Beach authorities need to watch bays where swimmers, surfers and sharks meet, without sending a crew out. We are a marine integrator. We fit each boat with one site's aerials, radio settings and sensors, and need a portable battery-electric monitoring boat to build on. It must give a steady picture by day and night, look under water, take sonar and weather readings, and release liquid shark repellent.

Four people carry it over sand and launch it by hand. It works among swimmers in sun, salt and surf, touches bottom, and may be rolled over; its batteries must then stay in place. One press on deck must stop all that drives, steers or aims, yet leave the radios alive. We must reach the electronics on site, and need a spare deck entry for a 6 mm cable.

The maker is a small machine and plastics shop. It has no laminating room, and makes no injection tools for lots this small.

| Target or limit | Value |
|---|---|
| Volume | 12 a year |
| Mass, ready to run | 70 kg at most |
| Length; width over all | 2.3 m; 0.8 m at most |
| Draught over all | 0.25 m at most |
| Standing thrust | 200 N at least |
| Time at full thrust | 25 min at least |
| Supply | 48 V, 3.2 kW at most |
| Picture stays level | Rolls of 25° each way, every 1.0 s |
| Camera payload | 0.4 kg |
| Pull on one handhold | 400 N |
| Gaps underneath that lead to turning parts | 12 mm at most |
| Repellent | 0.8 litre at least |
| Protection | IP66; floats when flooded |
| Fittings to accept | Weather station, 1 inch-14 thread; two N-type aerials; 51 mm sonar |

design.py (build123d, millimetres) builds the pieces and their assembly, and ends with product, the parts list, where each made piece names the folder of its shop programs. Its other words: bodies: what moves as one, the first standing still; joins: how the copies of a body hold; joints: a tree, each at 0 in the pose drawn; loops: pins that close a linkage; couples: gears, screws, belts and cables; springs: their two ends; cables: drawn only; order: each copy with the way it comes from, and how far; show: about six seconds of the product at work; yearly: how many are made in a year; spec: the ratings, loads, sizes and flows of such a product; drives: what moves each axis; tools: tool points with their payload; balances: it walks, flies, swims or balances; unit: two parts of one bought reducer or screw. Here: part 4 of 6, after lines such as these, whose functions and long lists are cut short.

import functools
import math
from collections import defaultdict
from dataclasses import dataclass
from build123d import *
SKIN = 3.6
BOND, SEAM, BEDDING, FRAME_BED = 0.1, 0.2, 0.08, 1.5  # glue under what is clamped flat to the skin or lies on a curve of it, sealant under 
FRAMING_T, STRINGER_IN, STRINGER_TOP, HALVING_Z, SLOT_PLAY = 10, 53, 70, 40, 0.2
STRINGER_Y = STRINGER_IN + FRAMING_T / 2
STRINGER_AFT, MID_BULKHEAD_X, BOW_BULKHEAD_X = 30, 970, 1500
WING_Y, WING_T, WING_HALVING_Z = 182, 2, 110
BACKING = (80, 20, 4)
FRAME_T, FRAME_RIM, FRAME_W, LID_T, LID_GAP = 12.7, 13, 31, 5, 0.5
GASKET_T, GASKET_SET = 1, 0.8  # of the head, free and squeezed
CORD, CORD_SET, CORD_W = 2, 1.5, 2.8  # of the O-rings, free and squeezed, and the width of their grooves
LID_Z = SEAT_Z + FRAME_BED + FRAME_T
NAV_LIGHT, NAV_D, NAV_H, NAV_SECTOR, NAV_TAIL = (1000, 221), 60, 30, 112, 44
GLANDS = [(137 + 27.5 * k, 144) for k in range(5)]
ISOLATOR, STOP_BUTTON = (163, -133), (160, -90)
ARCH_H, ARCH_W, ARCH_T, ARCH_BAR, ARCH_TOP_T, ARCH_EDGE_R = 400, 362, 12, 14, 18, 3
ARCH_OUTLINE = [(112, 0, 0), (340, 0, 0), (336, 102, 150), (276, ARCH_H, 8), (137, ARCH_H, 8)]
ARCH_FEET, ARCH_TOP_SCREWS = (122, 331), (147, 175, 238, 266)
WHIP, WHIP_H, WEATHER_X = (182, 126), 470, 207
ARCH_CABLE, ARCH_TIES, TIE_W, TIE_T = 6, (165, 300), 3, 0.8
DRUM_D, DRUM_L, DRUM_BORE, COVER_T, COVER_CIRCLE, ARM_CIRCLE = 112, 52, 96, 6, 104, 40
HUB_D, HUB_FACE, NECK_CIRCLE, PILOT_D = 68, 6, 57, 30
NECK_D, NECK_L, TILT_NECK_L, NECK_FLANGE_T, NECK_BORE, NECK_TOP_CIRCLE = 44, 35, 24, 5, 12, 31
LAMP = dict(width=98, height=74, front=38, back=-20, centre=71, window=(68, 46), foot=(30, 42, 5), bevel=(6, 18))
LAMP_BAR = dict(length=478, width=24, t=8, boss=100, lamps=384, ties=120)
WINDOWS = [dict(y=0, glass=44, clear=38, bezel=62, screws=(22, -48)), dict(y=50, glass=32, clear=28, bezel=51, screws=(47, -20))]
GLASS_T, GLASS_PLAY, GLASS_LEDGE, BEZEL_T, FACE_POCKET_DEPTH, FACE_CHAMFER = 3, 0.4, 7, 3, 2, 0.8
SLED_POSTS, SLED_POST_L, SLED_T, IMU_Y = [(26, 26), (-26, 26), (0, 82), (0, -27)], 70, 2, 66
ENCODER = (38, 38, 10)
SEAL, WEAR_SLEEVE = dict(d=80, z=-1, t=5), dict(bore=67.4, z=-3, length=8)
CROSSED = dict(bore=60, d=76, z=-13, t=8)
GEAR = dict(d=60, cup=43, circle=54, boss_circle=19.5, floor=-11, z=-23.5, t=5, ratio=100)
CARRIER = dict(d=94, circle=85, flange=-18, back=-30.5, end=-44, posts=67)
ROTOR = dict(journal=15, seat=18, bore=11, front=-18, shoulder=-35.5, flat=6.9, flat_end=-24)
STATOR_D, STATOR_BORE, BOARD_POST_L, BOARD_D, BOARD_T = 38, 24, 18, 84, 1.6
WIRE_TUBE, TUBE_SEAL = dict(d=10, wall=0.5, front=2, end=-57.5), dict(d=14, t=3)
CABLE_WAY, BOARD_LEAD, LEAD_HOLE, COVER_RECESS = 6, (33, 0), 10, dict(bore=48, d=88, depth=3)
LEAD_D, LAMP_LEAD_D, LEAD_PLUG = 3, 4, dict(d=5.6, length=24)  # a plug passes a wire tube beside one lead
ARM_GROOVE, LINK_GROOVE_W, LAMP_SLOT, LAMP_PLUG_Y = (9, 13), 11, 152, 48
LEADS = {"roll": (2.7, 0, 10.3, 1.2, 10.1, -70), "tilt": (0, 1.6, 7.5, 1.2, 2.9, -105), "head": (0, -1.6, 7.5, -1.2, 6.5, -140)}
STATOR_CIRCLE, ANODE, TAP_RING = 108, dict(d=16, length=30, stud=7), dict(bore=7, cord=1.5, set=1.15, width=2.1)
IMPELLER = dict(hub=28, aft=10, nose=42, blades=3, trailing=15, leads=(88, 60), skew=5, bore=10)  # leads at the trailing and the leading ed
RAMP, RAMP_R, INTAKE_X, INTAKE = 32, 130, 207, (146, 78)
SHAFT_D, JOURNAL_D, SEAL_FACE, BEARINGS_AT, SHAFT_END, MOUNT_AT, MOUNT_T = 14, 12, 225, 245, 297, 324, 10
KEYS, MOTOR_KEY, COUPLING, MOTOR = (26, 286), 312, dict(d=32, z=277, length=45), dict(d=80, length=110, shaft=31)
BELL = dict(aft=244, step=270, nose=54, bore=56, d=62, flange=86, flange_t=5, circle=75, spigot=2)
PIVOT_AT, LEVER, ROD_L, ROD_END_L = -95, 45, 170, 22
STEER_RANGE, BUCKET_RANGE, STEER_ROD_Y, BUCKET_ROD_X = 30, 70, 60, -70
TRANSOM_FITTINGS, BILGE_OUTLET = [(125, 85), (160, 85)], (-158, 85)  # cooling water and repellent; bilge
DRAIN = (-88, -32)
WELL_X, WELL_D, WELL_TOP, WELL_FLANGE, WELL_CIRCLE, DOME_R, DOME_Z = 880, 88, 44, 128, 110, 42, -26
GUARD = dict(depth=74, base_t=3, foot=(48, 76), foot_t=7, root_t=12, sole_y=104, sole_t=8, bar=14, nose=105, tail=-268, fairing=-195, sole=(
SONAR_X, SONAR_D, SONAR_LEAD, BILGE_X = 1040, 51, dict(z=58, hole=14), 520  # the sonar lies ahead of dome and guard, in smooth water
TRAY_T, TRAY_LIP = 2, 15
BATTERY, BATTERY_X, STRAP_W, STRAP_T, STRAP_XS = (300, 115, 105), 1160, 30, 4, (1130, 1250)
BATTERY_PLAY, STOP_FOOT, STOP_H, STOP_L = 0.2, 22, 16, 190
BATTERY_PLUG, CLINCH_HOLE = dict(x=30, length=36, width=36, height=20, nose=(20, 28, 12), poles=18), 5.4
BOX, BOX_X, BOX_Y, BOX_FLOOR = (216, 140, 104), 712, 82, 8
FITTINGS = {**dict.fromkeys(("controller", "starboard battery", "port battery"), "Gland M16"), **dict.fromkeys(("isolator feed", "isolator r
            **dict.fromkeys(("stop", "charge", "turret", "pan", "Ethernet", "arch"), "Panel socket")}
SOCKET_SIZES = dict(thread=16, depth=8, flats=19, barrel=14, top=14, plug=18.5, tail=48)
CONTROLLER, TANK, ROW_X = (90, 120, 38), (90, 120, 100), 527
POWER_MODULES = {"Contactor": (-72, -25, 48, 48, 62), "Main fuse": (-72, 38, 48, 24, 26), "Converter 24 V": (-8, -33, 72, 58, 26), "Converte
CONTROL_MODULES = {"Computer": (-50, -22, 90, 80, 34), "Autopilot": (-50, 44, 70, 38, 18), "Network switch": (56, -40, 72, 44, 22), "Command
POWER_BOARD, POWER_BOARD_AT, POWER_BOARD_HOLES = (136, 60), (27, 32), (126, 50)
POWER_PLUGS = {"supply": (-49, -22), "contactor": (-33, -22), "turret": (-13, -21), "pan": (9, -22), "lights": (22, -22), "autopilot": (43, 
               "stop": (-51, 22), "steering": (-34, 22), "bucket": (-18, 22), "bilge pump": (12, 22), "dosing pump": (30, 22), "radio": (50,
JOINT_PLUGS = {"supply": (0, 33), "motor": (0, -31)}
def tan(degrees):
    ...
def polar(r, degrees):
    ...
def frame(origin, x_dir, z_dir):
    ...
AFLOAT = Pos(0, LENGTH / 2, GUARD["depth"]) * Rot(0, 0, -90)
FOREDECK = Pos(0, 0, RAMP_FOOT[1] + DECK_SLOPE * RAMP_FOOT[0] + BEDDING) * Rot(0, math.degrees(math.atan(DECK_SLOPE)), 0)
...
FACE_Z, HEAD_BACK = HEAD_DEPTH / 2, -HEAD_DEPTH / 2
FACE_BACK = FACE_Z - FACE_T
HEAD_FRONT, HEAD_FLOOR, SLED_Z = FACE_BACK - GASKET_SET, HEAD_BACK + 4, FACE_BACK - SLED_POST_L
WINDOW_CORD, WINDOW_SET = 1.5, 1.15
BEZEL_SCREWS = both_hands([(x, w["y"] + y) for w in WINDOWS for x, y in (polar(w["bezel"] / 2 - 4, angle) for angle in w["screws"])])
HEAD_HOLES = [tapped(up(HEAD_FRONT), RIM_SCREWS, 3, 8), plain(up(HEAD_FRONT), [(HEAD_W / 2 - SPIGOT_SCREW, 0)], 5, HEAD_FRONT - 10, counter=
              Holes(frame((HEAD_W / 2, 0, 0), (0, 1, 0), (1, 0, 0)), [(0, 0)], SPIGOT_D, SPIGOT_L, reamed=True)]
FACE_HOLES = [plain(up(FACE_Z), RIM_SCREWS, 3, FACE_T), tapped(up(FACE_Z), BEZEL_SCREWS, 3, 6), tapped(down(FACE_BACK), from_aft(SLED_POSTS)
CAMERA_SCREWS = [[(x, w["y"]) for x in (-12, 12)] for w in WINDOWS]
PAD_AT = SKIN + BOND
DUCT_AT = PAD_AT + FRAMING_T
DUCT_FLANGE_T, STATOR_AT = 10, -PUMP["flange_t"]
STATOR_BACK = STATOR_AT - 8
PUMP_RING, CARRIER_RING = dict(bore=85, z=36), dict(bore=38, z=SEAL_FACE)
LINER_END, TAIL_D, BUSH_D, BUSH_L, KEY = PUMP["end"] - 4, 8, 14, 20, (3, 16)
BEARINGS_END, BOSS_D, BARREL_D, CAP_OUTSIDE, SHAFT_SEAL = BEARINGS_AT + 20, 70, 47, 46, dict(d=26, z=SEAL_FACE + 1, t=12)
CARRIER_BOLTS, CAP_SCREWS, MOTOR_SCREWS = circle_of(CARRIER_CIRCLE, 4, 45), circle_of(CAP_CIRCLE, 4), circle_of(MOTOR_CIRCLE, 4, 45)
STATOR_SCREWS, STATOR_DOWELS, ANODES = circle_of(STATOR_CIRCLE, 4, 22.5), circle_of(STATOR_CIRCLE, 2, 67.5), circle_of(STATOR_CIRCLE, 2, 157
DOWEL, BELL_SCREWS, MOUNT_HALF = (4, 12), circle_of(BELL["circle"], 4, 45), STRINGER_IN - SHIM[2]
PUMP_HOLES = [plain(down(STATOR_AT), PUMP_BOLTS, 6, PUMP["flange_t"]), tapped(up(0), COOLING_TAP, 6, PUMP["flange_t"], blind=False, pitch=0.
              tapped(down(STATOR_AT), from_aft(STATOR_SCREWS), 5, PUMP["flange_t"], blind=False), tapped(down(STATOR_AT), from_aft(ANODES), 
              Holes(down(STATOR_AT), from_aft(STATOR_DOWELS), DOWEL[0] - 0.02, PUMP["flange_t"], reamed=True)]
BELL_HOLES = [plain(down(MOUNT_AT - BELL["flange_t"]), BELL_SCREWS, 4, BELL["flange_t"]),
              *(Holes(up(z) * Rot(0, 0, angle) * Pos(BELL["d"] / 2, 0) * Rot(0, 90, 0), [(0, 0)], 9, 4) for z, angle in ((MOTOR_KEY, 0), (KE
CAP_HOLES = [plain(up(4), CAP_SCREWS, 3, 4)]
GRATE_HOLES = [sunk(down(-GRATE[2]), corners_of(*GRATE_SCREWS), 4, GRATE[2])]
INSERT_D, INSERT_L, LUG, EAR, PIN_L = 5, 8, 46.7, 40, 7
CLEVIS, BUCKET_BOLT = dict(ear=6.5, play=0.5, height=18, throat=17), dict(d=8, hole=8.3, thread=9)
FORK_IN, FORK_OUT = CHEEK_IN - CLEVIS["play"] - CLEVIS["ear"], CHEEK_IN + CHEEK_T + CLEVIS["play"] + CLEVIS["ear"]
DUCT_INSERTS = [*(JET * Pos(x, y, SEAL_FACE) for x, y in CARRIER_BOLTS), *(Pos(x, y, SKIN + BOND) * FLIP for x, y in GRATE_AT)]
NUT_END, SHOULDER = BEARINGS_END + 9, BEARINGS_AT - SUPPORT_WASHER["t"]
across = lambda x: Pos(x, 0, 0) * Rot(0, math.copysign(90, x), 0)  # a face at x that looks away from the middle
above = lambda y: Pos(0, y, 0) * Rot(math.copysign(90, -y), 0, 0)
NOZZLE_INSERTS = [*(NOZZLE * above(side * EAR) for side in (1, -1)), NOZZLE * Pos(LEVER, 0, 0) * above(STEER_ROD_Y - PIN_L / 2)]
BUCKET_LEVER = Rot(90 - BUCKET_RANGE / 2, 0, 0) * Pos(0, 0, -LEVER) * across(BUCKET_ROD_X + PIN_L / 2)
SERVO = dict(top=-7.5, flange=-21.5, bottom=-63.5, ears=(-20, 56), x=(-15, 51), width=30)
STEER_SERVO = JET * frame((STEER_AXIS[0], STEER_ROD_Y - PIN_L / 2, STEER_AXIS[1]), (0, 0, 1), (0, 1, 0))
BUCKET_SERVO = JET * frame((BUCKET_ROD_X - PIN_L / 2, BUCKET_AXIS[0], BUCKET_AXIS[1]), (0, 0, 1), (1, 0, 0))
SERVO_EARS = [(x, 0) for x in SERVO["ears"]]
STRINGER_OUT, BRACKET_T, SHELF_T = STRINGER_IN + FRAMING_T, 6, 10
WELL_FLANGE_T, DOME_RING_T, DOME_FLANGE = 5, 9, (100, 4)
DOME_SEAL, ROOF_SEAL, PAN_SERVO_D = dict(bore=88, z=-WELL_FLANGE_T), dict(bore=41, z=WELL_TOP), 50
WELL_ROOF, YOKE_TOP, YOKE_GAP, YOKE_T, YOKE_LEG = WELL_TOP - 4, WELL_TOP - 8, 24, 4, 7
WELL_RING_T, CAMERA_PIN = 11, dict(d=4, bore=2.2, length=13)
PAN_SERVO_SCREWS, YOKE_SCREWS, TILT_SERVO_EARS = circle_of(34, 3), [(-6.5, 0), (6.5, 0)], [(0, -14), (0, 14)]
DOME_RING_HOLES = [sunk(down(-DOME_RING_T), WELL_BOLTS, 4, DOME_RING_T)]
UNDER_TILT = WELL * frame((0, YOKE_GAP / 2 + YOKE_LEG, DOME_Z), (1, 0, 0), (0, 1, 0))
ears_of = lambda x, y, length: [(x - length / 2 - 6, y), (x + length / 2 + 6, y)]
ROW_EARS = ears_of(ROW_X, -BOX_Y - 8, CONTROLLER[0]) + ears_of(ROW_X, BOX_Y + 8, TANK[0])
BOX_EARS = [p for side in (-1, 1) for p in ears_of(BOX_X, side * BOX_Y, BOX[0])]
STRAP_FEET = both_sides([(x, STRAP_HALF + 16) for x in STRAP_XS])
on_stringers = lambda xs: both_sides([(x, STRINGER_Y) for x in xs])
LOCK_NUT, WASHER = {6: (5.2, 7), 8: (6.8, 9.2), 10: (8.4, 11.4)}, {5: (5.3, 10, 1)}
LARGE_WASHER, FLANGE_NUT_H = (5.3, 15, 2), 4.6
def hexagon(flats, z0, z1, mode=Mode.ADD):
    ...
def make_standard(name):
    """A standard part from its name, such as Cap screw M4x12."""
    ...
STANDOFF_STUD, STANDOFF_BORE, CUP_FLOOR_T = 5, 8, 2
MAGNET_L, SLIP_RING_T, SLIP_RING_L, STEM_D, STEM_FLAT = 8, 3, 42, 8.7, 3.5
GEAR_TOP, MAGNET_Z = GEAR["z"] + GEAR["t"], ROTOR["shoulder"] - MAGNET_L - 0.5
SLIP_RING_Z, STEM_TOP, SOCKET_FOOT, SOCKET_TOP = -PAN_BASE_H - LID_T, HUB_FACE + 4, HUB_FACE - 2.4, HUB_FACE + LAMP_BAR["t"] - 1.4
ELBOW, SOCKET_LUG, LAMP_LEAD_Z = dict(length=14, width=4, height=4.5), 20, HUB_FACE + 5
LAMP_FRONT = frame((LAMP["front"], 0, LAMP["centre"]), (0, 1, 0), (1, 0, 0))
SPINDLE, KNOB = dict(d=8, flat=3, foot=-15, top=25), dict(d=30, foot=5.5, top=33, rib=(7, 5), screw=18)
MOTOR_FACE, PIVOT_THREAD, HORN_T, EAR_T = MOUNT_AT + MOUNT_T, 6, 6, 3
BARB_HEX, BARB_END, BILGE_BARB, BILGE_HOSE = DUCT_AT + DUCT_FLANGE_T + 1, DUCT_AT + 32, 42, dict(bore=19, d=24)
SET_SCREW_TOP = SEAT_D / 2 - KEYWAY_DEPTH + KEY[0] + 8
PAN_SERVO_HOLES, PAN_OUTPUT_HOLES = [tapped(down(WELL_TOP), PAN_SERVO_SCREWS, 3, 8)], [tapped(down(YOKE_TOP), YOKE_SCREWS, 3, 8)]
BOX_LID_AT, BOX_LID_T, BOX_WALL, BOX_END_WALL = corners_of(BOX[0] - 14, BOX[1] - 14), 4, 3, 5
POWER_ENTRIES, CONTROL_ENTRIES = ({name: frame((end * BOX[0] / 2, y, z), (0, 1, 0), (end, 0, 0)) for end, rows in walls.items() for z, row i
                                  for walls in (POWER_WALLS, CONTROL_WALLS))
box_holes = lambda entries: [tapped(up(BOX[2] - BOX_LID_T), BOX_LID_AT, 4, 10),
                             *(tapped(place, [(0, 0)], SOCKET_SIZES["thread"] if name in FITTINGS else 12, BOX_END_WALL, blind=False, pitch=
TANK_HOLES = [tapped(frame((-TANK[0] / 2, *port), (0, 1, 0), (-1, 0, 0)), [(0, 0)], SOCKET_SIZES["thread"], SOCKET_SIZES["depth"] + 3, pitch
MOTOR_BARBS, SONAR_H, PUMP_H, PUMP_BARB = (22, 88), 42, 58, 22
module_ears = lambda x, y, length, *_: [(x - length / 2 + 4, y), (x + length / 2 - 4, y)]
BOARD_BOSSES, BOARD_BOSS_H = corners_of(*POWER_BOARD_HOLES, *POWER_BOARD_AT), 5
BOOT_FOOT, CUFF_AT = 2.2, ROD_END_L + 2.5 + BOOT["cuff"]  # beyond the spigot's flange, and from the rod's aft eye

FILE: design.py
def make_drain_plug():
    """Drawn as its wing has swelled it in the hole."""
    with BuildPart() as part:
        revolve(section([(0, 3), (22, 3), (24, 0), (15.4, 0), (15.4, -SKIN - 0.2), (17, -SKIN - 2), (13, -10), (0, -10)]), Axis.Z)
        block((-8, 8), (-2, 2), (3, 11))
    return part.part


def make_dome():
    wall, top = 5, -WELL_FLANGE_T
    with BuildPart() as part:
        with BuildSketch(Plane.XZ):
            with BuildLine():
                Polyline((DOME_R - wall, DOME_Z), (DOME_R - wall, top), (DOME_FLANGE[0] / 2, top), (DOME_FLANGE[0] / 2, top - DOME_FLANGE[1]), (DOME_R, top - DOME_FLANGE[1]), (DOME_R, DOME_Z))
                for r in (DOME_R, DOME_R - wall):
                    CenterArc((0, DOME_Z), r, -90, 90)
                Line((0, DOME_Z - DOME_R), (0, DOME_Z - DOME_R + wall))
            make_face()
        revolve(axis=Axis.Z)
    return part.part


def make_pan_servo():
    """Its sealed case shuts the well's roof, so that a broken dome floods the well alone."""
    with BuildPart() as part:
        revolve(section([(20.1, WELL_TOP), (PAN_SERVO_D, WELL_TOP), (PAN_SERVO_D, WELL_TOP + 26), (0, WELL_TOP + 26), (0, WELL_TOP + 8), (20.1, WELL_TOP + 8)]), Axis.Z)
        face_groove(ROOF_SEAL)
        drill(*PAN_SERVO_HOLES)
    return part.part


def make_pan_servo_output():
    with BuildPart() as part:
        revolve(section([(5, YOKE_TOP), (20, YOKE_TOP), (20, WELL_TOP + 7.8), (5, WELL_TOP + 7.8)]), Axis.Z)
        drill(*PAN_OUTPUT_HOLES)
    return part.part


def make_tilt_servo():
    with BuildPart() as part:
        block((-6, 6), (-11, 11), (0, 14))
        block((-4, 4), (-17, 17), (0, EAR_T))
        post(up(0), 5.1, 5, Mode.SUBTRACT)
        drill(Holes(up(EAR_T), TILT_SERVO_EARS, 2.4, EAR_T))
    return part.part


def make_tilt_servo_output():
    return turned([(0, 0), (5, 0), (5, YOKE_LEG + 9.8), (0, YOKE_LEG + 9.8)])


def make_underwater_camera():
    side = YOKE_GAP - 1
    with BuildPart() as part:
        Box(side, side, side)
        fillet(part.edges().filter_by(Axis.Z), 5)
        post(across(side / 2), 16, 10)
        post(down(side / 2), 5, 5, Mode.SUBTRACT)
        post(up(-side / 2), CAMERA_PIN["d"], 5.5, Mode.SUBTRACT)
    return part.part


def make_sonar():
    return turned([(0, -5), (69, -5), (75, -1), (75, 0), (SONAR_D, 0), (SONAR_D, SONAR_H - 6), (24, SONAR_H), (0, SONAR_H)])


def make_sonar_nut():
    with BuildPart() as part:
        hexagon(62, 0, 14)
        post(up(0), 76, 3)
        post(up(0), SONAR_D, 14, Mode.SUBTRACT)
    return part.part

def make_bilge_pump():
    return turned([(0, 0), (62, 0), (62, 16), (52, 18), (52, PUMP_H - 4), (44, PUMP_H), (BILGE_HOSE["bore"], PUMP_H), (BILGE_HOSE["bore"], PUMP_H + PUMP_BARB), (0, PUMP_H + PUMP_BARB)])


def make_case(length, width, height, corner=4):
    with BuildPart() as part:
        Box(length, width, height, align=ON_Z)
        fillet(part.edges().filter_by(Axis.Z), corner)
    return part.part


def make_battery():
    length, width, depth = BATTERY_PLUG["nose"]
    with BuildPart() as part:
        Box(*BATTERY, align=ON_Z)
        fillet(part.edges(), 5)
        with Locations(Pos(BATTERY_PLUG["x"], 0) * down(BATTERY[2])):  # its socket
            add(make_case(length, width, depth + 1), mode=Mode.SUBTRACT)
    return part.part


def make_battery_plug():
    """Stands under the fore hatch, and is pulled before the pack is moved."""
    p, (length, width, depth) = BATTERY_PLUG, BATTERY_PLUG["nose"]
    with BuildPart() as part:
        add(make_case(p["length"], p["width"], p["height"]))
        with Locations(FLIP):
            add(make_case(length + 0.04, width + 0.04, depth, 4.02))
    return part.part


def make_eared_case(size):
    """A case with an ear at each end, for the tray."""
    with BuildPart() as part:
        add(make_case(*size))
        block((-size[0] / 2 - 12, size[0] / 2 + 12), (-10, 10), (0, EAR_T))
        drill(plain(up(EAR_T), ears_of(0, 0, size[0]), 4, EAR_T))
    return part.part


def make_module(length, width, height):
    with BuildPart() as part:
        add([make_case(length, width, EAR_T, 2), make_case(length - 16, width, height, 2)])
        drill(plain(up(EAR_T), module_ears(0, 0, length), 3, EAR_T))
    return part.part


def make_tank():
    with BuildPart() as part:
        add(make_eared_case(TANK))
        drill(*TANK_HOLES)
    return part.part


def make_socket():
    """Screwed into a wall, on a seal."""
    s = SOCKET_SIZES
    with BuildPart() as part:
        post(down(0), s["thread"], s["depth"])
        hexagon(s["flats"], 0, 3.5)
        post(up(0), s["barrel"], s["top"])
    return part.part


def make_plug():
    """Its ring screws onto the socket's barrel, and is worked by hand."""
    s = SOCKET_SIZES
    return turned([(s["barrel"], 5), (s["plug"], 5), (s["plug"], 18), (s["plug"] - 2, 19), (s["plug"] - 2, s["tail"] - 8), (11, s["tail"]), (0, s["tail"]), (0, s["top"]), (s["barrel"], s["top"])])


def make_enclosure(modules, entries, bosses=()):
    """With a mounting floor, and end walls that its maker taps to order."""
    length, width, height = *BOX[:2], BOX[2] - BOX_LID_T
    with BuildPart() as part:
        add(make_eared_case((length, width, height)))
        block((BOX_END_WALL - length / 2, length / 2 - BOX_END_WALL), (BOX_WALL - width / 2, width / 2 - BOX_WALL), (BOX_FLOOR, height), Mode.SUBTRACT)
        for x, y in BOX_LID_AT:
            post(Pos(x, y, BOX_FLOOR), 10, height - BOX_FLOOR)
        for x, y in bosses:
            post(Pos(x, y, BOX_FLOOR), 7, BOARD_BOSS_H)
            post(Pos(x, y, BOX_FLOOR + BOARD_BOSS_H) * FLIP, 2.2, 9, Mode.SUBTRACT)
        for x, y in (ear for sizes in modules.values() for ear in module_ears(*sizes)):
            post(Pos(x, y, BOX_FLOOR) * FLIP, 2.2, BOX_FLOOR - 0.8, Mode.SUBTRACT)
        drill(*box_holes(entries))
    return part.part


def make_enclosure_lid():
    with BuildPart() as part:
        add(make_case(*BOX[:2], BOX_LID_T))
        drill(plain(up(BOX_LID_T), BOX_LID_AT, 4, BOX_LID_T))
    return part.part


# ================================================================ Where every copy sits, what it moves with, and when it goes in
PLACES, BODIES, JOINS = defaultdict(list), defaultdict(list, boat=[]), []
UPWARD, FORWARD = Vector(0, 0, 1), Vector(1, 0, 0)
along = lambda place: place.z_axis.direction
point = lambda v: [round(c, 4) for c in spot(AFLOAT, *v)]
heading = lambda v: [round(c, 6) for c in spot(Rot(AFLOAT.orientation), *v)]
at_each = lambda place, points, z=0: [place * Pos(x, y, z) for x, y in points]


def seat(name, place, body, **joins):
    """Books one copy, and returns its name."""
    PLACES[name].append(AFLOAT * place)
    copy = f"{name}-{len(PLACES[name])}"
    BODIES[body].append(copy)
    JOINS.extend([copy, other, how] for how, others in joins.items() for other in ([others] if isinstance(others, str) else others))
    return copy


class Bench:
    """Pieces that are put together in one place, in order."""

    def __init__(self, name, body="boat"):
        self.name, self.body, self.steps, self.groups = name, body, [], []

    def put(self, copies, way, travel):
        """way is a direction, or the moves from the place outward."""
        self.steps.append({"put": copies, "path": [heading(move) for move in way]} if isinstance(way, list) else {"put": copies, "from": heading(way), "travel": travel})

    def fit(self, name, places, way=None, travel=60, body=None, **joins):
        """Each copy comes down its own z, unless a way is given."""
        copies, by_way = [], defaultdict(list)
        for place in places if isinstance(places, list) else [places]:
            copies.append(seat(name, place, body or self.body, **joins))
            by_way[() if way else tuple(round(c, 6) for c in along(place))].append(copies[-1])
        for own, together in by_way.items():
            self.put(together, way or Vector(own), travel)
        return copies if isinstance(places, list) else copies[0]

    def form(self, name, places, how, body=None, **joins):
        """Poured or tied where it lies."""
        self.steps.append({"put": [seat(name, place, body or self.body, **joins) for place in places], "in_place": how})

    def screw(self, name, place, holes, body=None):
        return self.fit(name, [place * p for p in holes.places()], body=body, travel=float(name.rsplit("x", 1)[1]) + 2 + (holes.counter[1] if holes.counter else 0))

    def take(self, bench, way, travel=100):
        self.groups += [*bench.groups, {"group": bench.name, "steps": bench.steps}]
        self.put(["@" + bench.name], way, travel)


def bearing(bench, name, place, way, shaft, **joins):
    """Both rings go in together; returns the inner one."""
    rings = [seat(f"{name} outer ring", place, bench.body, **joins), seat(f"{name} inner ring", place, shaft)]
    bench.put(rings, way, 70)
    return rings[1]


def joint_drive(joint, place, fixed):
    """One gimbal drive in its housing. The output is the body named like the joint."""
    drive, core, shaft = Bench(f"{joint} drive", fixed), Bench(f"{joint} motor", fixed), Bench(f"{joint} rotor", f"{joint} rotor")
    back, body = -along(place), joint
    housing = drive.fit("Pan cap" if joint == "pan" else "Drum", place)
    if joint == "pan":
        drive.fit("O-ring 93x2", place * up(PAN_CAP_RING["z"] + CORD_SET / 2), back)
        drive.fit("Pan base", place, back)
        drive.screw("Countersunk screw M3x10", place, PAN_CAP_HOLES[0])
    race = bearing(drive, "Output bearing", place * up(CROSSED["z"]), back, body)
    drive.fit("Lip seal", place * up(SEAL["z"]), press=housing)
    output = Bench(f"{joint} hub", body)
    hub = output.fit("Hub", place, press=race)
    output.fit("Wear sleeve", place * up(WEAR_SLEEVE["z"]), back, press=hub)
    drive.take(output, along(place))
    drive.fit("Retaining ring", place * up(INNER_FACE - CLIP["t"]), back, body=body)
    tube = drive.fit("Wire tube", place * up(WIRE_TUBE["end"]), back, 80, body, glue=hub)
    drive.fit("Flexspline", place, back, 80, body)
    drive.fit("Button screw M3x8", at_each(place * down(GEAR["floor"] - CUP_FLOOR_T), CUP_SCREWS), body=body)
    carrier = core.fit("Gear carrier", place)
    core.fit("Circular spline", place)
    core.screw("Cap screw M3x12", place, CARRIER_HOLES[1])
    races = [bearing(core, "Rotor bearing", place * up(ROTOR["shoulder"] + z), back, shaft.body, press=carrier) for z in (5, 0)]
    core.fit("Motor stator", place * up(MAGNET_Z), back, glue=carrier)
    spindle = shaft.fit("Rotor shaft", place, press=races)
    shaft.fit("Motor rotor", place * up(MAGNET_Z), back, glue=spindle)
    shaft.fit("Rotor encoder ring", place * up(ROTOR_END), back, glue=spindle)
    core.take(shaft, back)
    core.fit("Wave generator", place, body=shaft.body, glue=spindle)
    core.fit("Board standoff", at_each(place * down(CARRIER["back"]), BOARD_POSTS))
    core.fit("Joint board", place * up(BOARD_Z), back)
    core.fit("Button screw M3x6", at_each(place * down(BOARD_Z), BOARD_POSTS))
    drive.take(core, back)
    drive.fit("Cap screw M4x12", at_each(place * down(CARRIER["flange"]), CARRIER_SCREWS))
    drive.fit("Output encoder ring", place * up(OUTPUT_RING_Z), back, body=body, glue=tube)  # on a shim, which sets its gap
    if joint == "pan":
        drive.fit("O-ring 123x2", place * up(BASE_RING["z"] + CORD_SET / 2), back)
    else:
        cover = Bench(f"{joint} cover", fixed)
        plate = cover.fit("Drum cover", place)
        cover.fit("Cover grommet", place * Pos(*BOARD_LEAD, COVER_BACK), back, press=plate)
        cover.fit("Tube seal", place * up(COVER_BACK), back, press=plate)
        cover.fit("O-ring 93x2", place * up(COVER_RING["z"] + CORD_W / 2))
        drive.take(cover, back)
        drive.screw("Button screw M3x12", place, COVER_HOLES[0])
    return drive


def camera_face():
    face, sled = Bench("face", "tilt"), Bench("cameras", "tilt")
    face.fit("Face plate", HEAD)
    for w, kind in zip(WINDOWS, ("Thermal", "Day")):
        face.fit(f"O-ring {w['glass'] - 3}x{WINDOW_CORD}", HEAD * Pos(0, w["y"], FACE_Z - GLASS_T - WINDOW_SET / 2))
        face.fit(f"{kind} window", HEAD * Pos(0, w["y"], FACE_Z - GLASS_T))
    face.fit("Bezel", HEAD * up(FACE_Z))
    face.fit("Button screw M3x8", at_each(HEAD, BEZEL_SCREWS, FACE_Z + BEZEL_T))
    face.fit("Sled standoff", at_each(HEAD * down(FACE_BACK), from_aft(SLED_POSTS)))
    plate, rear = sled.fit("Sled", HEAD * up(SLED_Z - SLED_T)), HEAD * down(SLED_Z - SLED_T)
    for w, kind, screws in zip(WINDOWS, ("Thermal", "Day"), CAMERA_SCREWS):
        sled.fit(f"{kind} camera", HEAD * Pos(0, w["y"], SLED_Z))
        sled.fit("Button screw M3x6", at_each(rear, from_aft(screws)))
    sled.fit("Inertial unit", rear * Pos(0, -IMU_Y), glue=plate)
    face.take(sled, along(rear))
    face.fit("Button screw M3x6", at_each(rear, from_aft(SLED_POSTS)))
    return face


def turret():
    pan, roll, tilt = joint_drive("pan", PAN, "boat"), joint_drive("roll", ROLL, "pan"), joint_drive("tilt", TILT, "roll")
    neck = Bench("tilt neck", "tilt")
    tube = neck.fit("Tilt neck", TILT * up(HUB_FACE))
    neck.fit("Lead seal", TILT * up(HUB_FACE + TILT_NECK_L - 6), press=tube)
    neck.fit("O-ring 25x2", TILT * up(HUB_FACE + SPIGOT_RING["z"] + CORD_W / 2))
    tilt.take(neck, along(TILT))
    tilt.screw("Cap screw M3x10", TILT * up(HUB_FACE), TILT_NECK_HOLES[0], "tilt")
    head = tilt.fit("Head", HEAD, along(TILT), body="tilt")
    tilt.fit("Video encoder", HEAD * up(HEAD_FLOOR), travel=110, body="tilt", glue=head)
    tilt.screw("Cap screw M5x16", HEAD, HEAD_HOLES[1], "tilt")
    tilt.fit("Head gasket", HEAD * up(HEAD_FRONT - (GASKET_T - GASKET_SET) / 2), body="tilt")
    tilt.take(camera_face(), along(HEAD), 120)
    tilt.screw("Button screw M3x16", HEAD, FACE_HOLES[0], "tilt")
    tilt.fit("Side arm", TILT, -along(TILT))
    tilt.screw("Countersunk screw M4x14", TILT, SIDE_ARM_HOLES[0])
    roll.fit("Neck", ROLL * up(HUB_FACE), body="roll")
    roll.screw("Cap screw M3x10", ROLL * up(HUB_FACE), NECK_HOLES[0], "roll")
    roll.fit("Cross arm", ROLL, body="roll")
    roll.screw("Cap screw M5x16", ROLL, CROSS_ARM_HOLES[0], "roll")
    roll.fit("Upright", ROLL, -along(ROLL))
    roll.screw("Countersunk screw M4x14", ROLL, UPRIGHT_HOLES[0])
    roll.take(tilt, -along(TILT), 250)
    roll.screw("Button screw M4x16", TILT, SIDE_ARM_HOLES[1], "roll")
    bar = PAN * up(HUB_FACE + LAMP_BAR["t"])
    pan.fit("Lamp bar", PAN * up(HUB_FACE), body="pan")
    pan.fit("Turret socket", PAN, body="pan")
    pan.fit("Neck", bar, body="pan")
    pan.screw("Cap screw M3x20", bar, NECK_HOLES[0], "pan")
    pan.fit("Pan arm", ARM, body="pan")
    pan.screw("Cap screw M5x20", ARM, PAN_ARM_HOLES[0], "pan")
    for place in at_each(bar, LAMPS):
        pan.fit("Bolt M8x25", place * up(LAMP["foot"][2]), body="pan")
        pan.put([seat("Floodlamp", place, "pan"), seat("Floodlamp reflector", place * LAMP_FRONT, "pan", glue=f"Floodlamp-{len(PLACES['Floodlamp'])}")], -along(HEAD), 100)
        pan.fit("Lock nut M8", place * down(-LAMP_BAR["t"]), body="pan")
    pan.take(roll, UPWARD)
    pan.screw("Cap screw M5x25", ARM, PAN_ARM_HOLES[2], "pan")
    pan.fit("Lead plug", [ARM * Pos(x, ARM_WAY[2][1] + y, z) * Rot(0, 90, 0) for *_, y, z, x in LEADS.values()], -UPWARD, 20, "pan")
    pan.fit("Lead plug", [PAN * Pos(0, 0, LAMP_LEAD_Z) * above(side * LAMP_PLUG_Y) for side in (1, -1)], [UPWARD * 12, along(HEAD) * 250], body="pan")
    pan.form("Lamp cable tie", [PAN * Pos(0, side * LAMP_BAR["ties"], HUB_FACE + LAMP_BAR["t"] / 2) * Rot(-90, 0, 180) for side in (1, -1)], "tied", "pan", tie="Lamp bar-1")
    return pan


def aft_leg(height):
    """On the middle of the port aft leg, along it, with y pointing inboard."""
    foot, top = Vector(ARCH_OUTLINE[0][0], 0, 0), Vector(ARCH_AFT, 0, ARCH_H)
    return frame(foot + (top - foot) * (height / ARCH_H) + Vector(ARCH_BAR / 2, (ARCH_W - ARCH_T) / 2, LID_Z), (foot - top).cross(Vector(0, 1, 0)) * -1, top - foot)


def arch():
    bench, top = Bench("arch"), up(LID_Z + ARCH_H)
    bench.fit("Arch top", top)
    for side in (1, -1):
        place = frame((0, side * (ARCH_W - ARCH_T) / 2, LID_Z), (1, 0, 0), (0, -1, 0))
        bench.fit("Arch side", place, Vector(0, side, 0))
        bench.fit("Button screw M4x20", [top * Pos(x, 0, -ARCH_TOP_T / 2) * above(side * ARCH_W / 2) for x in ARCH_TOP_SCREWS])
    bench.fit("Weather station", top * Pos(WEATHER_X, 0))
    for place in at_each(top, both_sides([WHIP])):
        bench.put([seat(name, place, "boat") for name in ("Whip base", "Whip")], UPWARD, 60)
    bench.form("Arch cable tie", [aft_leg(height) for height in ARCH_TIES], "tied", tie="Arch side-1")
    return bench


def aft_cover():
    bench, lid = Bench("aft cover"), up(LID_Z)
    plate = bench.fit("Aft lid", lid)
    bench.fit("Lid grommet", lid * Pos(*PAN_LEAD[0], -LID_T), press=plate)
    bench.fit("Gland M12", lid * Pos(*GLANDS[0]))  # for the arch's cable
    for name, at in zip(("Charge socket", "Filler"), GLANDS[1:]):
        bench.fit(name, lid * Pos(*at))
    for name, at in zip(("Blanking plug", "Breather"), GLANDS[3:]):
        bench.fit(name, lid * Pos(*at), press=bench.fit("Gland M12", lid * Pos(*at)))
    switch = lid * Pos(*ISOLATOR)
    bench.put([seat("Isolator", switch, "boat"), seat("Isolator spindle", switch, "isolator")], -UPWARD, 60)
    bench.fit("Isolator nut", switch)
    bench.fit("Isolator knob", switch, body="isolator")
    bench.fit("Set screw M4x8", switch * up(KNOB["screw"]) * across(SPINDLE["flat"] + 8), travel=15, body="isolator")
    bench.fit("Stop button", lid * Pos(*STOP_BUTTON))
    bench.take(turret(), UPWARD)
    bench.fit("Cap screw M5x16", at_each(PAN * down(SLIP_RING_Z), PAN_BOLTS))
    slip = PAN * up(SLIP_RING_Z)
    bench.put([seat("Slip ring", slip, "boat"), seat("Slip ring rotor", PAN, "pan", press="Turret socket-1")], -UPWARD, 90)
    bench.fit("Button screw M3x8", at_each(slip * down(-SLIP_RING_T), SLIP_RING_SCREWS))
    bench.take(arch(), UPWARD)
    bench.screw("Sealing screw M6x16", lid, AFT_LID_HOLES[-1])
    return bench


def deck():
    bench = Bench("deck")
    skin = bench.fit("Deck", Pos(), glue=["Seam adhesive-1", "Bulkhead adhesive-1"])
    for name, seat_face, holes in (("Aft", SEAT, AFT_FRAME_HOLES[0]), ("Hatch", FOREDECK, HATCH_FRAME_HOLES[0])):
        bed = bench.fit(f"{name} bedding", seat_face, glue=skin)
        bench.fit(f"{name} frame", seat_face * up(FRAME_BED), glue=bed)
        bench.screw("Sealing screw M3x25", seat_face * up(FRAME_BED), holes)
        bench.fit("Flange nut M3", at_each(seat_face * down(-SKIN - BEDDING * (seat_face is FOREDECK)), from_aft(holes.at)))
    for name, (x, y) in zip(("Navigation light", "Starboard navigation light"), both_sides([NAV_LIGHT])):
        place = FOREDECK * Pos(x, y)
        light = seat(name, place, "boat", glue=skin)
        bench.put([light, seat("Navigation light lens", place * Rot(0, 0, math.copysign(NAV_SECTOR / 2, y)), "boat", glue=light)], along(place), 60)
        bench.fit("Lock nut M10x1", place * down(-SKIN - BEDDING))
    return bench


def printed(name, place, inserts, body="boat"):
    """A printed piece with its heat-set inserts."""
    bench = Bench(f"{name.lower()} {len(PLACES[name]) + 1}", body)
    piece = bench.fit(name, place)
    for insert, places in inserts.items():
        bench.fit(insert, places, press=piece)
    return bench


def framing(boat):
    hull = boat.fit("Hull", Pos())
    boat.fit("Rod spigot", ROD_SPIGOTS, glue=hull)
    boat.fit("Thin nut M12x1", at_each(JET, ROD_HOLES, SKIN), travel=30)
    sleeve = boat.fit("Pump seat", JET, -along(JET), glue=hull)
    pad = boat.fit("Transom pad", JET * up(PAD_AT), [along(JET) * 55, UPWARD * 250], glue=[hull, sleeve])
    duct = printed("Duct", Pos(), {"Insert M4x8": DUCT_INSERTS, "Insert M6x10": at_each(JET * down(DUCT_AT), PUMP_BOLTS)})
    JOINS.extend(["Duct-1", other, "glue"] for other in (hull, pad, sleeve))
    boat.take(duct, [along(JET) * 55, UPWARD * 250])
    lengthwise = lambda y: [frame((0, side * y, 0), (1, 0, 0), (0, -1, 0)) for side in (1, -1)]
    boat.form("Framing adhesive", [Pos()], "poured", glue=hull)
    beads = "Framing adhesive-1"
    webs = [*boat.fit("Stringer", lengthwise(STRINGER_Y), UPWARD, 250, glue=beads), *boat.fit("Wing wall", lengthwise(WING_Y + WING_T / 2), UPWARD, 250, glue=beads)]
    for name, x in (("Mid bulkhead", MID_BULKHEAD_X), ("Bow bulkhead", BOW_BULKHEAD_X)):
        boat.fit(name, frame((x, 0, 0), (0, 1, 0), (1, 0, 0)), UPWARD, 250, glue=[beads, *webs])
    for place in HANDLE_FRAMES:
        handle = printed("Handle", place, {"Insert M8x12": at_each(place * FLIP, HANDLE_SCREWS)})
        handle.fit("O-ring 12x2", at_each(place * down(CORD_SET / 2), HANDLE_SCREWS))
        JOINS.append([f"Handle-{len(PLACES['Handle'])}", hull, "glue"])
        boat.take(handle, along(place))
        boat.fit("Backing plate", at_each(place * down(-SKIN), HANDLE_SCREWS), travel=20, glue=hull)
        boat.fit("Bolt M8x20", at_each(place * down(-SKIN - BACKING[2]), HANDLE_SCREWS), travel=22)
    for name, dam in (("Port side foam", webs[2]), ("Starboard side foam", webs[3]), ("Bow foam", "Bow bulkhead-1")):
        boat.form(name, [Pos()], "poured", glue=dam)
    boat.fit("Hull fitting", at_each(TRANSOM, from_aft(TRANSOM_FITTINGS)), glue=hull)
    boat.fit("Thin nut M12x1", at_each(JET, TRANSOM_FITTINGS, SKIN), travel=30)
    boat.fit("Bilge fitting", at_each(TRANSOM, from_aft([BILGE_OUTLET])), glue=hull)
    boat.fit("Bilge nut", at_each(JET, [BILGE_OUTLET], SKIN), travel=45)
    boat.fit("Drain plug", TRANSOM * Pos(*from_aft([DRAIN])[0]), press=hull)


def driveline(boat):
    ahead, astern, keyed = along(JET), -along(JET), along(JET * across(1))
    cartridge, motor = Bench("shaft cartridge"), Bench("motor")
    carrier = cartridge.fit("Bearing carrier", JET)
    cartridge.fit("O-ring 38x2", JET * up(CARRIER_RING["z"] + CORD_SET / 2), astern)
    cartridge.fit("Shaft seal", JET * up(SHAFT_SEAL["z"]), astern, press=carrier)
    shaft = cartridge.fit("Shaft", JET, travel=330, body="impeller")
    cartridge.fit("Support washer", JET * up(SHOULDER), body="impeller")
    for z in (BEARINGS_AT, BEARINGS_AT + 10):
        JOINS.append([bearing(cartridge, "Thrust bearing", JET * up(z), ahead, "impeller"), shaft, "press"])
    cartridge.fit("Thin nut M12x1", JET * up(BEARINGS_END), body="impeller")
    cartridge.fit("Bearing cap", JET * up(BEARINGS_END))
    cartridge.screw("Cap screw M3x10", JET * up(BEARINGS_END), CAP_HOLES[0])
    cartridge.fit("Key", [JET * up(z) for z in KEYS], keyed, 20, "impeller", press=shaft)
    cartridge.fit("Coupling", JET, body="impeller")
    cartridge.fit("Set screw M4x8", JET * up(KEYS[1]) * across(SET_SCREW_TOP), travel=15, body="impeller")
    boat.take(cartridge, [ahead * 280, UPWARD * 200])
    boat.fit("Cap screw M4x16", at_each(JET, CARRIER_BOLTS, SEAL_FACE + 8), [ahead * 115, UPWARD * 250])
    motor.fit("Motor mount", JET * up(MOUNT_AT))
    motor.put([seat("Jet motor", JET * up(MOTOR_FACE), "boat"), seat("Jet motor shaft", JET * up(MOTOR_FACE), "impeller")], ahead, 60)
    motor.fit("Cap screw M5x16", at_each(JET * down(MOUNT_AT + BELL["spigot"]), MOTOR_SCREWS))
    motor.fit("Key", JET * up(MOTOR_KEY), keyed, 20, "impeller", press="Jet motor shaft-1")
    motor.fit("Bell housing", JET, astern)
    motor.screw("Cap screw M4x12", JET, BELL_HOLES[0])
    boat.take(motor, [ahead * 85, UPWARD * 200])
    shim_y = (MOUNT_SCREWS[0][0] + MOUNT_SCREWS[1][0]) / 2
    boat.fit("Mount shim", [JET * Pos(0, shim_y, MOUNT_SCREWS[0][1]) * across(side * MOUNT_HALF) for side in (1, -1)], along(JET * above(1)), 120)
    for name, lift in (("Large washer M5", 0), ("Cap screw M5x20", LARGE_WASHER[2])):
        boat.fit(name, [JET * Pos(0, y, z) * across(side * (STRINGER_OUT + lift)) for side in (1, -1) for y, z in MOUNT_SCREWS], travel=22)
    boat.fit("Set screw M4x8", JET * up(MOTOR_KEY) * across(SET_SCREW_TOP), [Vector(0, 28, 0), UPWARD * 250], body="impeller")
    pump = Bench("pump")
    housing = pump.fit("Pump housing", JET)
    pump.fit("Wear ring", JET, astern, press=housing)
    pump.fit("O-ring 85x2", JET * up(PUMP_RING["z"] + CORD_W / 2))
    pump.fit("Dowel 4x12", at_each(JET * down(STATOR_AT + DOWEL[1] / 2), from_aft(STATOR_DOWELS)), press=housing)
    JOINS.append([housing, "Hull-1", "glue"])
    boat.take(pump, astern)
    boat.screw("Cap screw M6x30", JET, PUMP_HOLES[0])
    boat.fit("Hose barb", JET * Pos(*COOLING_TAP[0]), [ahead * 35, UPWARD * 200], glue="Duct-1")
    boat.fit("Impeller", JET, astern, 100, "impeller")
    boat.fit("Lock nut M10x1", JET * down(IMPELLER["aft"]), body="impeller")
    stator = Bench("stator")
    stator.fit("Stator", JET)
    stator.fit("O-ring 7x1.5", JET * Pos(*COOLING_TAP[0], STATOR_AT - TAP_RING["set"] / 2))
    boat.fit("Tail bush", JET * up(STATOR_AT - BUSH_L), astern, glue="Stator-1")
    boat.take(stator, astern)
    for name, lift in (("Washer M5", 0), ("Cap screw M5x16", WASHER[5][2])):
        boat.fit(name, at_each(JET * down(STATOR_BACK - lift), from_aft(STATOR_SCREWS)), travel=120)
    boat.fit("Anode", at_each(JET * down(STATOR_AT), from_aft(ANODES)), travel=120)
    boat.fit("Grate", Pos(INTAKE_X, 0), -UPWARD)
    boat.screw("Countersunk screw M4x18", Pos(INTAKE_X, 0), GRATE_HOLES[0])


STEER_PINS = [JET * Pos(x, 0, z) * above(STEER_ROD_Y) for x, z in (STEER_EYE, STEER_HORN)]
BUCKET_PINS = [JET * Pos(BUCKET_ROD_X, y, z) * Rot(0, 90, 0) for y, z in (BUCKET_EYE, BUCKET_HORN)]


def control(boat, what, servo, side, pins, lever_body, lever_side):
    """A servo on its bracket, and the rod from its horn to the lever. pins are the rod's two eyes, aft and fore."""
    bench, rod = Bench(f"{what} servo"), f"{what} rod"
    reach = servo.inverse() * pins[1]
    bench.fit(f"{what.capitalize()} bracket", JET)
    bench.put([seat("Servo", servo, "boat"), seat("Servo horn", servo * Rot(0, 0, math.degrees(math.atan2(reach.position.Y, reach.position.X))), f"{what} horn")], along(servo), 80)
    bench.fit("Tapping screw 4.2x13", at_each(servo, SERVO_EARS, SERVO["flange"] + EAR_T))
    boat.take(bench, UPWARD, 200)
    boat.fit("Tapping screw 4.2x16", [JET * Pos(0, y, z) * across(side * (STRINGER_OUT + BRACKET_T)) for y, z in BRACKET_SCREWS], [Vector(0, side * 85, 0), UPWARD * 250])
    line = (pins[1].position - pins[0].position).normalized()
    link, flats = Bench(rod, rod), line.cross(along(pins[0]))
    boot = boat.fit(f"{what.capitalize()} boot", ROD_SPIGOTS[side < 0], travel=15, press=f"Rod spigot-{1 + (side < 0)}")
    boat.form("Boot band", [ROD_SPIGOTS[side < 0] * up(BOOT_FOOT + 0.5)], "tied", clamp=boot)
    link.fit("Push rod", frame(pins[0].position + line * (ROD_END_L - 10), along(pins[0]), line))
    link.fit("Thin nut M4", frame(pins[0].position + line * ROD_END_L, flats, line), -line)
    link.fit("Rod end", frame(pins[0].position, line, along(pins[0])), -line)
    boat.take(link, -line, 200)
    boat.fit("Thin nut M4", frame(pins[1].position - line * ROD_END_L, flats, -line), [line * 14, UPWARD * 200], body=rod)
    boat.fit("Rod end", frame(pins[1].position, -line, along(pins[1])), line, 12, rod)
    boat.fit("Pivot screw", (pins[0] if lever_side > 0 else pins[0] * FLIP) * up(-PIN_L / 2), travel=15, body=lever_body)
    boat.fit("Pivot screw", pins[1] * up(-PIN_L / 2), travel=15, body=f"{what} horn")

def steering(boat):
    boat.take(printed("Nozzle", NOZZLE, {"Insert M4x8": NOZZLE_INSERTS}, "steering"), -along(JET))
    boat.fit("Pivot screw", NOZZLE_INSERTS[:2], travel=20, body="steering")
    control(boat, "steering", STEER_SERVO, 1, STEER_PINS, "steering", 1)
    boat.take(printed("Bucket", BUCKET, {"Insert M4x8": [BUCKET * BUCKET_LEVER]}, "bucket"), along(JET * above(1)), 150)
    for side in (1, -1):
        boat.fit("Bucket bolt", NOZZLE * across(side * FORK_IN), travel=35)
        boat.fit("Lock nut M6", NOZZLE * across(side * FORK_IN) * FLIP, [Vector(0, -side * BUCKET_BOLT["thread"], 0), along(JET * above(-1)) * 100])
    control(boat, "bucket", BUCKET_SERVO, -1, BUCKET_PINS, "bucket", -1)


def underwater_turret(boat):
    well, middle = Bench("well"), UNDER_TILT * up(-YOKE_LEG - YOKE_GAP / 2)
    well.fit("Well", WELL, glue="Hull-1")
    well.fit("O-ring 41x2", WELL * up(ROOF_SEAL["z"] + CORD_SET / 2))
    well.put([seat("Pan servo", WELL, "boat"), seat("Pan servo output", WELL, "underwater pan")], UPWARD, 40)
    well.fit("Cap screw M3x10", at_each(WELL * down(WELL_ROOF), PAN_SERVO_SCREWS), travel=60)
    well.fit("Yoke", WELL, -UPWARD, body="underwater pan")
    well.fit("Button screw M3x8", at_each(WELL * down(YOKE_TOP - YOKE_T), YOKE_SCREWS), travel=100, body="underwater pan")
    camera = well.fit("Underwater camera", middle, -UPWARD, body="underwater tilt")
    well.fit("Hollow dowel", middle * down(5 - (YOKE_GAP - 1) / 2), travel=15, body="underwater tilt", press=camera)
    well.put([seat("Tilt servo", UNDER_TILT, "underwater pan"), seat("Tilt servo output", UNDER_TILT * down(4.8), "underwater tilt", press=camera)], along(UNDER_TILT), 30)
    well.fit("Tapping screw 2.2x9.5", at_each(UNDER_TILT, TILT_SERVO_EARS, EAR_T), travel=15, body="underwater pan")
    well.fit("O-ring 88x2", WELL * down(DOME_SEAL["z"] + CORD_SET / 2), travel=60)
    floor = WELL * up(SKIN + BOND)
    boat.take(printed("Well ring", floor, {"Insert M4x8": at_each(floor * FLIP, WELL_BOLTS)}), UPWARD, 250)
    JOINS.append(["Well ring-1", "Hull-1", "glue"])
    boat.take(well, -UPWARD)
    boat.fit("Dome", WELL, -UPWARD)
    boat.fit("Dome ring", WELL * up(-WELL_FLANGE_T), -UPWARD, 70)
    boat.screw("Countersunk screw M4x25", WELL * up(-WELL_FLANGE_T), DOME_RING_HOLES[0])
    boat.fit("Dome guard", WELL, -UPWARD, 80, glue="Hull-1")
    boat.fit("Tapping screw 4.2x25", at_each(WELL * down(-GUARD["foot_t"]), GUARD_AT), travel=90)


def enclosure(name, place, modules, entries):
    bench, floor = Bench(name.lower()), place * up(BOX_FLOOR)
    bench.fit(name, place)
    for module, sizes in modules.items():
        bench.fit(module, floor * Pos(*sizes[:2]), travel=BOX[2])
        bench.fit("Tapping screw 2.9x9.5", at_each(floor, module_ears(*sizes), EAR_T), travel=BOX[2])
    if modules is POWER_MODULES:
        bench.fit("Distribution board", floor * Pos(*POWER_BOARD_AT, BOARD_BOSS_H), travel=BOX[2])
        bench.fit("Tapping screw 2.9x9.5", at_each(floor, BOARD_BOSSES, BOARD_BOSS_H + BOARD_T), travel=BOX[2])
    for line, entry in entries.items():
        bench.fit(FITTINGS.get(line, "Gland M12"), place * entry, travel=20)
    return bench


BOXES = (("Power box", POWER_BOX, POWER_MODULES, POWER_ENTRIES), ("Control box", CONTROL_BOX, CONTROL_MODULES, CONTROL_ENTRIES))
TANK_PLACE = Pos(ROW_X, ROW_EARS[2][1], TRAY_Z)
TANK_SOCKETS = [TANK_PLACE * port.face for port in TANK_HOLES]
BATTERIES = [Pos(BATTERY_X, side * (BATTERY[1] + BATTERY_PLAY) / 2, TRAY_Z) for side in (1, -1)]
BATTERY_PLUGS = [place * Pos(BATTERY_PLUG["x"], 0, BATTERY[2]) for place in BATTERIES]


def equipment(boat):
    tray = up(STRINGER_TOP)
    boat.fit("Sonar", SONAR, -UPWARD, 70, glue="Hull-1")
    boat.fit("Sonar nut", SONAR * up(SKIN + SEAM), travel=70)
    boat.fit("Bilge pump", Pos(BILGE_X, 0, SKIN), travel=100, glue="Hull-1")
    boat.fit("Leak probe", Pos(BILGE_X + 55, 0, SKIN), travel=100, glue="Hull-1")
    boat.fit("Equipment tray", tray, travel=200)
    shelf = Bench("battery tray")
    shelf.fit("Clinch nut M4", at_each(tray * FLIP, STRAP_FEET), press=shelf.fit("Battery tray", tray))
    boat.take(shelf, UPWARD, 200)
    boat.fit("Battery stop", [Pos(BATTERY_X + side * (BATTERY[0] / 2 + BATTERY_PLAY), 0, TRAY_Z) * Rot(0, 0, -90 * side) for side in (-1, 1)], travel=200)
    boat.fit("Tapping screw 4.2x13", at_each(tray, on_stringers(AFT_TRAY_SCREWS), TRAY_T) + at_each(tray, on_stringers(BATTERY_TRAY_SCREWS), 2 * TRAY_T))


def closing(boat):
    """The deck is bonded, and its seam tested, before the electronics go in through the covers' openings."""
    strips = [boat.fit(name, Pos()) for name in ("Port seam strip", "Starboard seam strip", "Transom strip", "Breasthook")]
    boat.form("Seam adhesive", [Pos()], "poured", glue=["Hull-1", *strips])
    boat.form("Bulkhead adhesive", [Pos()], "poured", glue="Mid bulkhead-1")
    boat.take(deck(), UPWARD)


def electrics(boat):
    boat.fit("Motor controller", Pos(ROW_X, ROW_EARS[0][1], TRAY_Z), travel=250)
    boat.fit("Tapping screw 4.2x9.5", at_each(up(TRAY_Z + EAR_T), ROW_EARS[:2]), travel=250)
    for box in BOXES:
        boat.take(enclosure(*box), [UPWARD * 42, FORWARD * -40, UPWARD * 250])
    tank = Bench("tank")
    tank.fit("Repellent tank", TANK_PLACE)
    tank.fit("Hose socket", TANK_SOCKETS, travel=20)
    boat.take(tank, UPWARD, 250)
    boat.fit("Tapping screw 4.2x9.5", at_each(up(TRAY_Z + EAR_T), ROW_EARS[2:] + BOX_EARS), travel=250)
    for _, place, *_ in BOXES:  # once the fixed cables are wired and their glands are tight
        boat.fit("Enclosure lid", place * up(BOX[2] - BOX_LID_T), travel=150)
        boat.fit("Button screw M4x12", at_each(place, BOX_LID_AT, BOX[2]))
    packs = [boat.fit("Battery", place, [UPWARD * 20, FORWARD * 150, UPWARD * 200]) for place in BATTERIES]
    boat.fit("Battery strap", [Pos(x, 0, TRAY_Z) for x in STRAP_XS], travel=200)
    boat.fit("Button screw M4x12", at_each(up(TRAY_Z + STRAP_T), STRAP_FEET), travel=200)
    for pack, place in zip(packs, BATTERY_PLUGS):
        boat.fit("Battery plug", place, travel=100, press=pack)


def plan():
    boat = Bench("boat")
    for stage in (framing, driveline, steering, underwater_turret, equipment, closing, electrics):
        stage(boat)
    boat.fit("Aft seal", AFT_FRAME * up(LEDGE - CORD_SET / 2))
    # The aft cover's lines are plugged in while it hangs above its frame
    boat.fit("Hose plug", TANK_SOCKETS, travel=15)
    for _, place, _, entries in BOXES:
        for line, entry in entries.items():
            if FITTINGS.get(line, "").endswith("socket"):
                boat.fit(FITTINGS[line].replace("socket", "plug"), place * entry, [along(entry) * 15, UPWARD * 35, FORWARD * -90, UPWARD * 150])
    boat.take(aft_cover(), UPWARD)
    for side in (1, -1):
        boat.fit("Countersunk screw M4x12", at_each(up(LID_Z), [p for p in AFT_LID_AT if side * p[1] > 0]), [UPWARD * 40, Vector(0, side * 400, 0)])
    boat.fit("Hatch seal", HATCH_FRAME * up(LEDGE - CORD_SET / 2))
    boat.fit("Hatch lid", HATCH_FRAME * up(FRAME_T))
    boat.screw("Countersunk screw M4x12", HATCH_FRAME * up(FRAME_T), HATCH_LID_HOLES[0])
    return [*boat.groups, *boat.steps]


ORDER = plan()


def copies(name, piece=None):
    piece = make_standard(name) if piece is None else piece
    return [place * piece for place in PLACES[name]]


# ================================================================ Cables and hoses
def run(place, body, *points):
    return [(body, spot(place, *p)) for p in points]


def cable(d, *legs, finish="black rubber"):
    """Straight from corner to corner, with a bend of three and a half diameters at each. A bare (x, y, z) lies in the boat's frame."""
    corners = [c for leg in legs for c in (leg if isinstance(leg, list) else [("boat", Vector(leg))])]
    spans = [b - a for (_, a), (_, b) in zip(corners, corners[1:])]
    ways, bends = [s.normalized() for s in spans], [0, *(3.5 * d * tan(a.get_angle(b) / 2) for a, b in zip(spans, spans[1:])), 0]
    through = [(*corners[0], ways[0])]
    for k, (body, p) in enumerate(corners[1:-1], 1):
        cut = min(bends[k], *(0.98 * spans[i].length * bends[k] / (bends[i] + bends[i + 1] + 1e-9) for i in (k - 1, k)))
        through += [(body, p - ways[k - 1] * cut, ways[k - 1]), (body, p + ways[k] * cut, ways[k])] if cut > 0.1 else [(body, p, ways[k])]
    return {"d": d, "finish": finish, "through": [[body, point(p), heading(way)] for body, p, way in (*through, (*corners[-1], ways[-1]))]}


def beside(k, by):
    """A corner of the pan arm's groove, moved to the side."""
    a, b = ((Vector(*q) - Vector(*p)).normalized() for p, q in (ARM_WAY[k - 1:k + 1], ARM_WAY[k:k + 2]))
    return tuple(Vector(*ARM_WAY[k]) + Vector(a.Y + b.Y, -a.X - b.X) * (by / (1 + a.dot(b))))[:2]


def to_the_plug(name):
    """From the turret's socket to the lead's plug under the pan arm."""
    x, y, z, straight_y, straight_z, plug_x = LEADS[name]
    groove = [(x, y, z), (*beside(1, y), z), (*beside(2, straight_y), straight_z), (plug_x + LEAD_PLUG["length"] / 2, ARM_WAY[2][1] + straight_y, straight_z)]
    return [*run(PAN, "pan", (x, y, SOCKET_TOP)), *run(ARM, "pan", *groove)]


def up_the_upright(name):
    """From that plug to the roll drum's rim."""
    _, y, _, straight_y, straight_z, plug_x = LEADS[name]
    tail_x, tail_z = (ARM_WAY[-1][0] - 1, 4.2) if y else (ARM_WAY[-1][0] + 1.7, 7)
    groove = [(plug_x - LEAD_PLUG["length"] / 2, ARM_WAY[2][1] + straight_y, straight_z), (*beside(3, straight_y), straight_z), (*beside(4, y), tail_z), (tail_x, y, tail_z)]
    return [*run(ARM, "pan", *groove), *run(ROLL, "pan", (DRUM_D / 2 + 4, 1.9 * y, COVER_BACK - 2))]


def turret_cables():
    """Five leads leave the turret's socket: for the roll board, the tilt board, the head and the two lamps."""
    elbow, floor, tube_end = (BOARD_LEAD[0] + ELBOW["length"] / 2, 0, COVER_BACK - ELBOW["height"] / 2), COVER_BACK - CABLE_WAY + 1.6, OUTPUT_RING_Z + 4
    past_elbow = lambda y: [(BOARD_LEAD[0] + 11, math.copysign(3.7, y), floor + 1), (BOARD_LEAD[0] - 9, math.copysign(3.7, y), floor + 0.5)]

    def to_tilt(name):
        y = LEADS[name][1]
        return [*up_the_upright(name), *run(ROLL, "pan", *past_elbow(y), (0, y, floor)),
                *run(ROLL, "roll", (0, y, tube_end), (y, 0, HUB_FACE), (y, -2.5, CROSS_Z + 4.4), (y, CROSS_END + CABLE_WAY - 1.6, CROSS_Z + 1.7))]

    rear, under_board = HEAD_FLOOR + ENCODER[2] / 2, BOARD_Z - 2.6
    to_socket = [(*polar(33, 35), under_board - 0.6), (*polar(35, 62), under_board - 0.6), (JOINT_PLUGS["supply"][0] + 3, JOINT_PLUGS["supply"][1], BOARD_Z - 1)]
    leads = [*(cable(LEAD_D, to_the_plug(name)) for name in LEADS),
             cable(LEAD_D, up_the_upright("roll"), run(ROLL, "pan", elbow)),
             cable(LEAD_D, to_tilt("tilt"), run(TILT, "roll", (elbow[0] + 12, 0, elbow[2]), elbow)),
             cable(LEAD_D, to_tilt("head"), run(TILT, "roll", *past_elbow(-1), (0, 0, floor)), run(TILT, "tilt", (0, 0, tube_end)), run(HEAD, "tilt", (22, 0, 0), (27, -20, -16), (27, -18, rear), (ENCODER[0] / 2, -6, rear))),
             *(cable(1.5, run(HEAD, "tilt", (x, ENCODER[1] / 2, rear), (x, 26, rear), (x, 26, -15), (x, y, -15))) for x, y in ((-6, WINDOWS[0]["y"] + 17), (6, WINDOWS[1]["y"] - 17))),
             cable(1.5, run(HEAD, "tilt", (0, ENCODER[1] / 2, rear), (0, 40, rear), (0, IMU_Y - 9, SLED_Z - SLED_T - 3))),
             *(cable(1.2, run(place, on, (*BOARD_LEAD, COVER_BACK + COVER_T - COVER_RECESS["depth"] + 0.8), (BOARD_LEAD[0], 5, under_board), *to_socket)) for place, on in ((ROLL, "pan"), (TILT, "roll")))]
    leads += [cable(2, run(place, on, (8, -15.5, MAGNET_Z), (10, -18.5, BOARD_Z + 3.5), (13, -24, BOARD_Z + 3.5), (12, JOINT_PLUGS["motor"][1], BOARD_Z + 3), (JOINT_PLUGS["motor"][0] + 3, JOINT_PLUGS["motor"][1], BOARD_Z + BOARD_T + 1)))
              for place, on in ((PAN, "boat"), (ROLL, "pan"), (TILT, "roll"))]
    bar, drop, plug_end = HUB_FACE + LAMP_BAR["t"], LAMP["width"] / 2 - 10, LAMP_PLUG_Y + LEAD_PLUG["length"] / 2
    lying = bar + LAMP_LEAD_D / 2 + 0.03
    for side, (_, y) in zip((1, -1), LAMPS):
        hang = [(4, y + drop, bar + 36), (0, y + drop, lying)] if side < 0 else [(4, y + drop, bar + 36), (0, y + drop, bar + 14), (-19, y + 26, lying), (-19, y - 26, lying), (0, y - 56, lying)]
        leads += [cable(LAMP_LEAD_D, run(PAN, "pan", *hang, (0, side * (plug_end + 12), lying), (0, side * (plug_end + 4), LAMP_LEAD_Z), (0, side * plug_end, LAMP_LEAD_Z))),
                  cable(LEAD_D, run(PAN, "pan", (0, side * SOCKET_LUG, LAMP_LEAD_Z), (0, side * plug_end, LAMP_LEAD_Z)))]
    return leads


MODULES = {**POWER_MODULES, **CONTROL_MODULES}
HEAVY, HOSE, BONDING = dict(finish="#d2551e rubber"), dict(finish="#9fc4d8 rubber"), dict(finish="#2e7d32 rubber")


def on_module(name, x, y, level):
    """From a level in its box down onto a terminal on a module's top."""
    mx, my, _, _, height = MODULES[name]
    return [(mx + x, my + y, z) for z in (level, BOX_FLOOR + height)]


def on_board(name, level):
    """From a level in the power box down onto a plug of the distribution board."""
    return [tuple(spot(Pos(*POWER_BOARD_AT), *POWER_PLUGS[name], z)) for z in (level, BOX_FLOOR + BOARD_BOSS_H + BOARD_T)]


def on_entry(box, name, *distances):
    """Points on an entry's axis, that far out of the box's wall."""
    return run(box * (POWER_ENTRIES if box is POWER_BOX else CONTROL_ENTRIES)[name], "boat", *((0, 0, distance) for distance in distances))
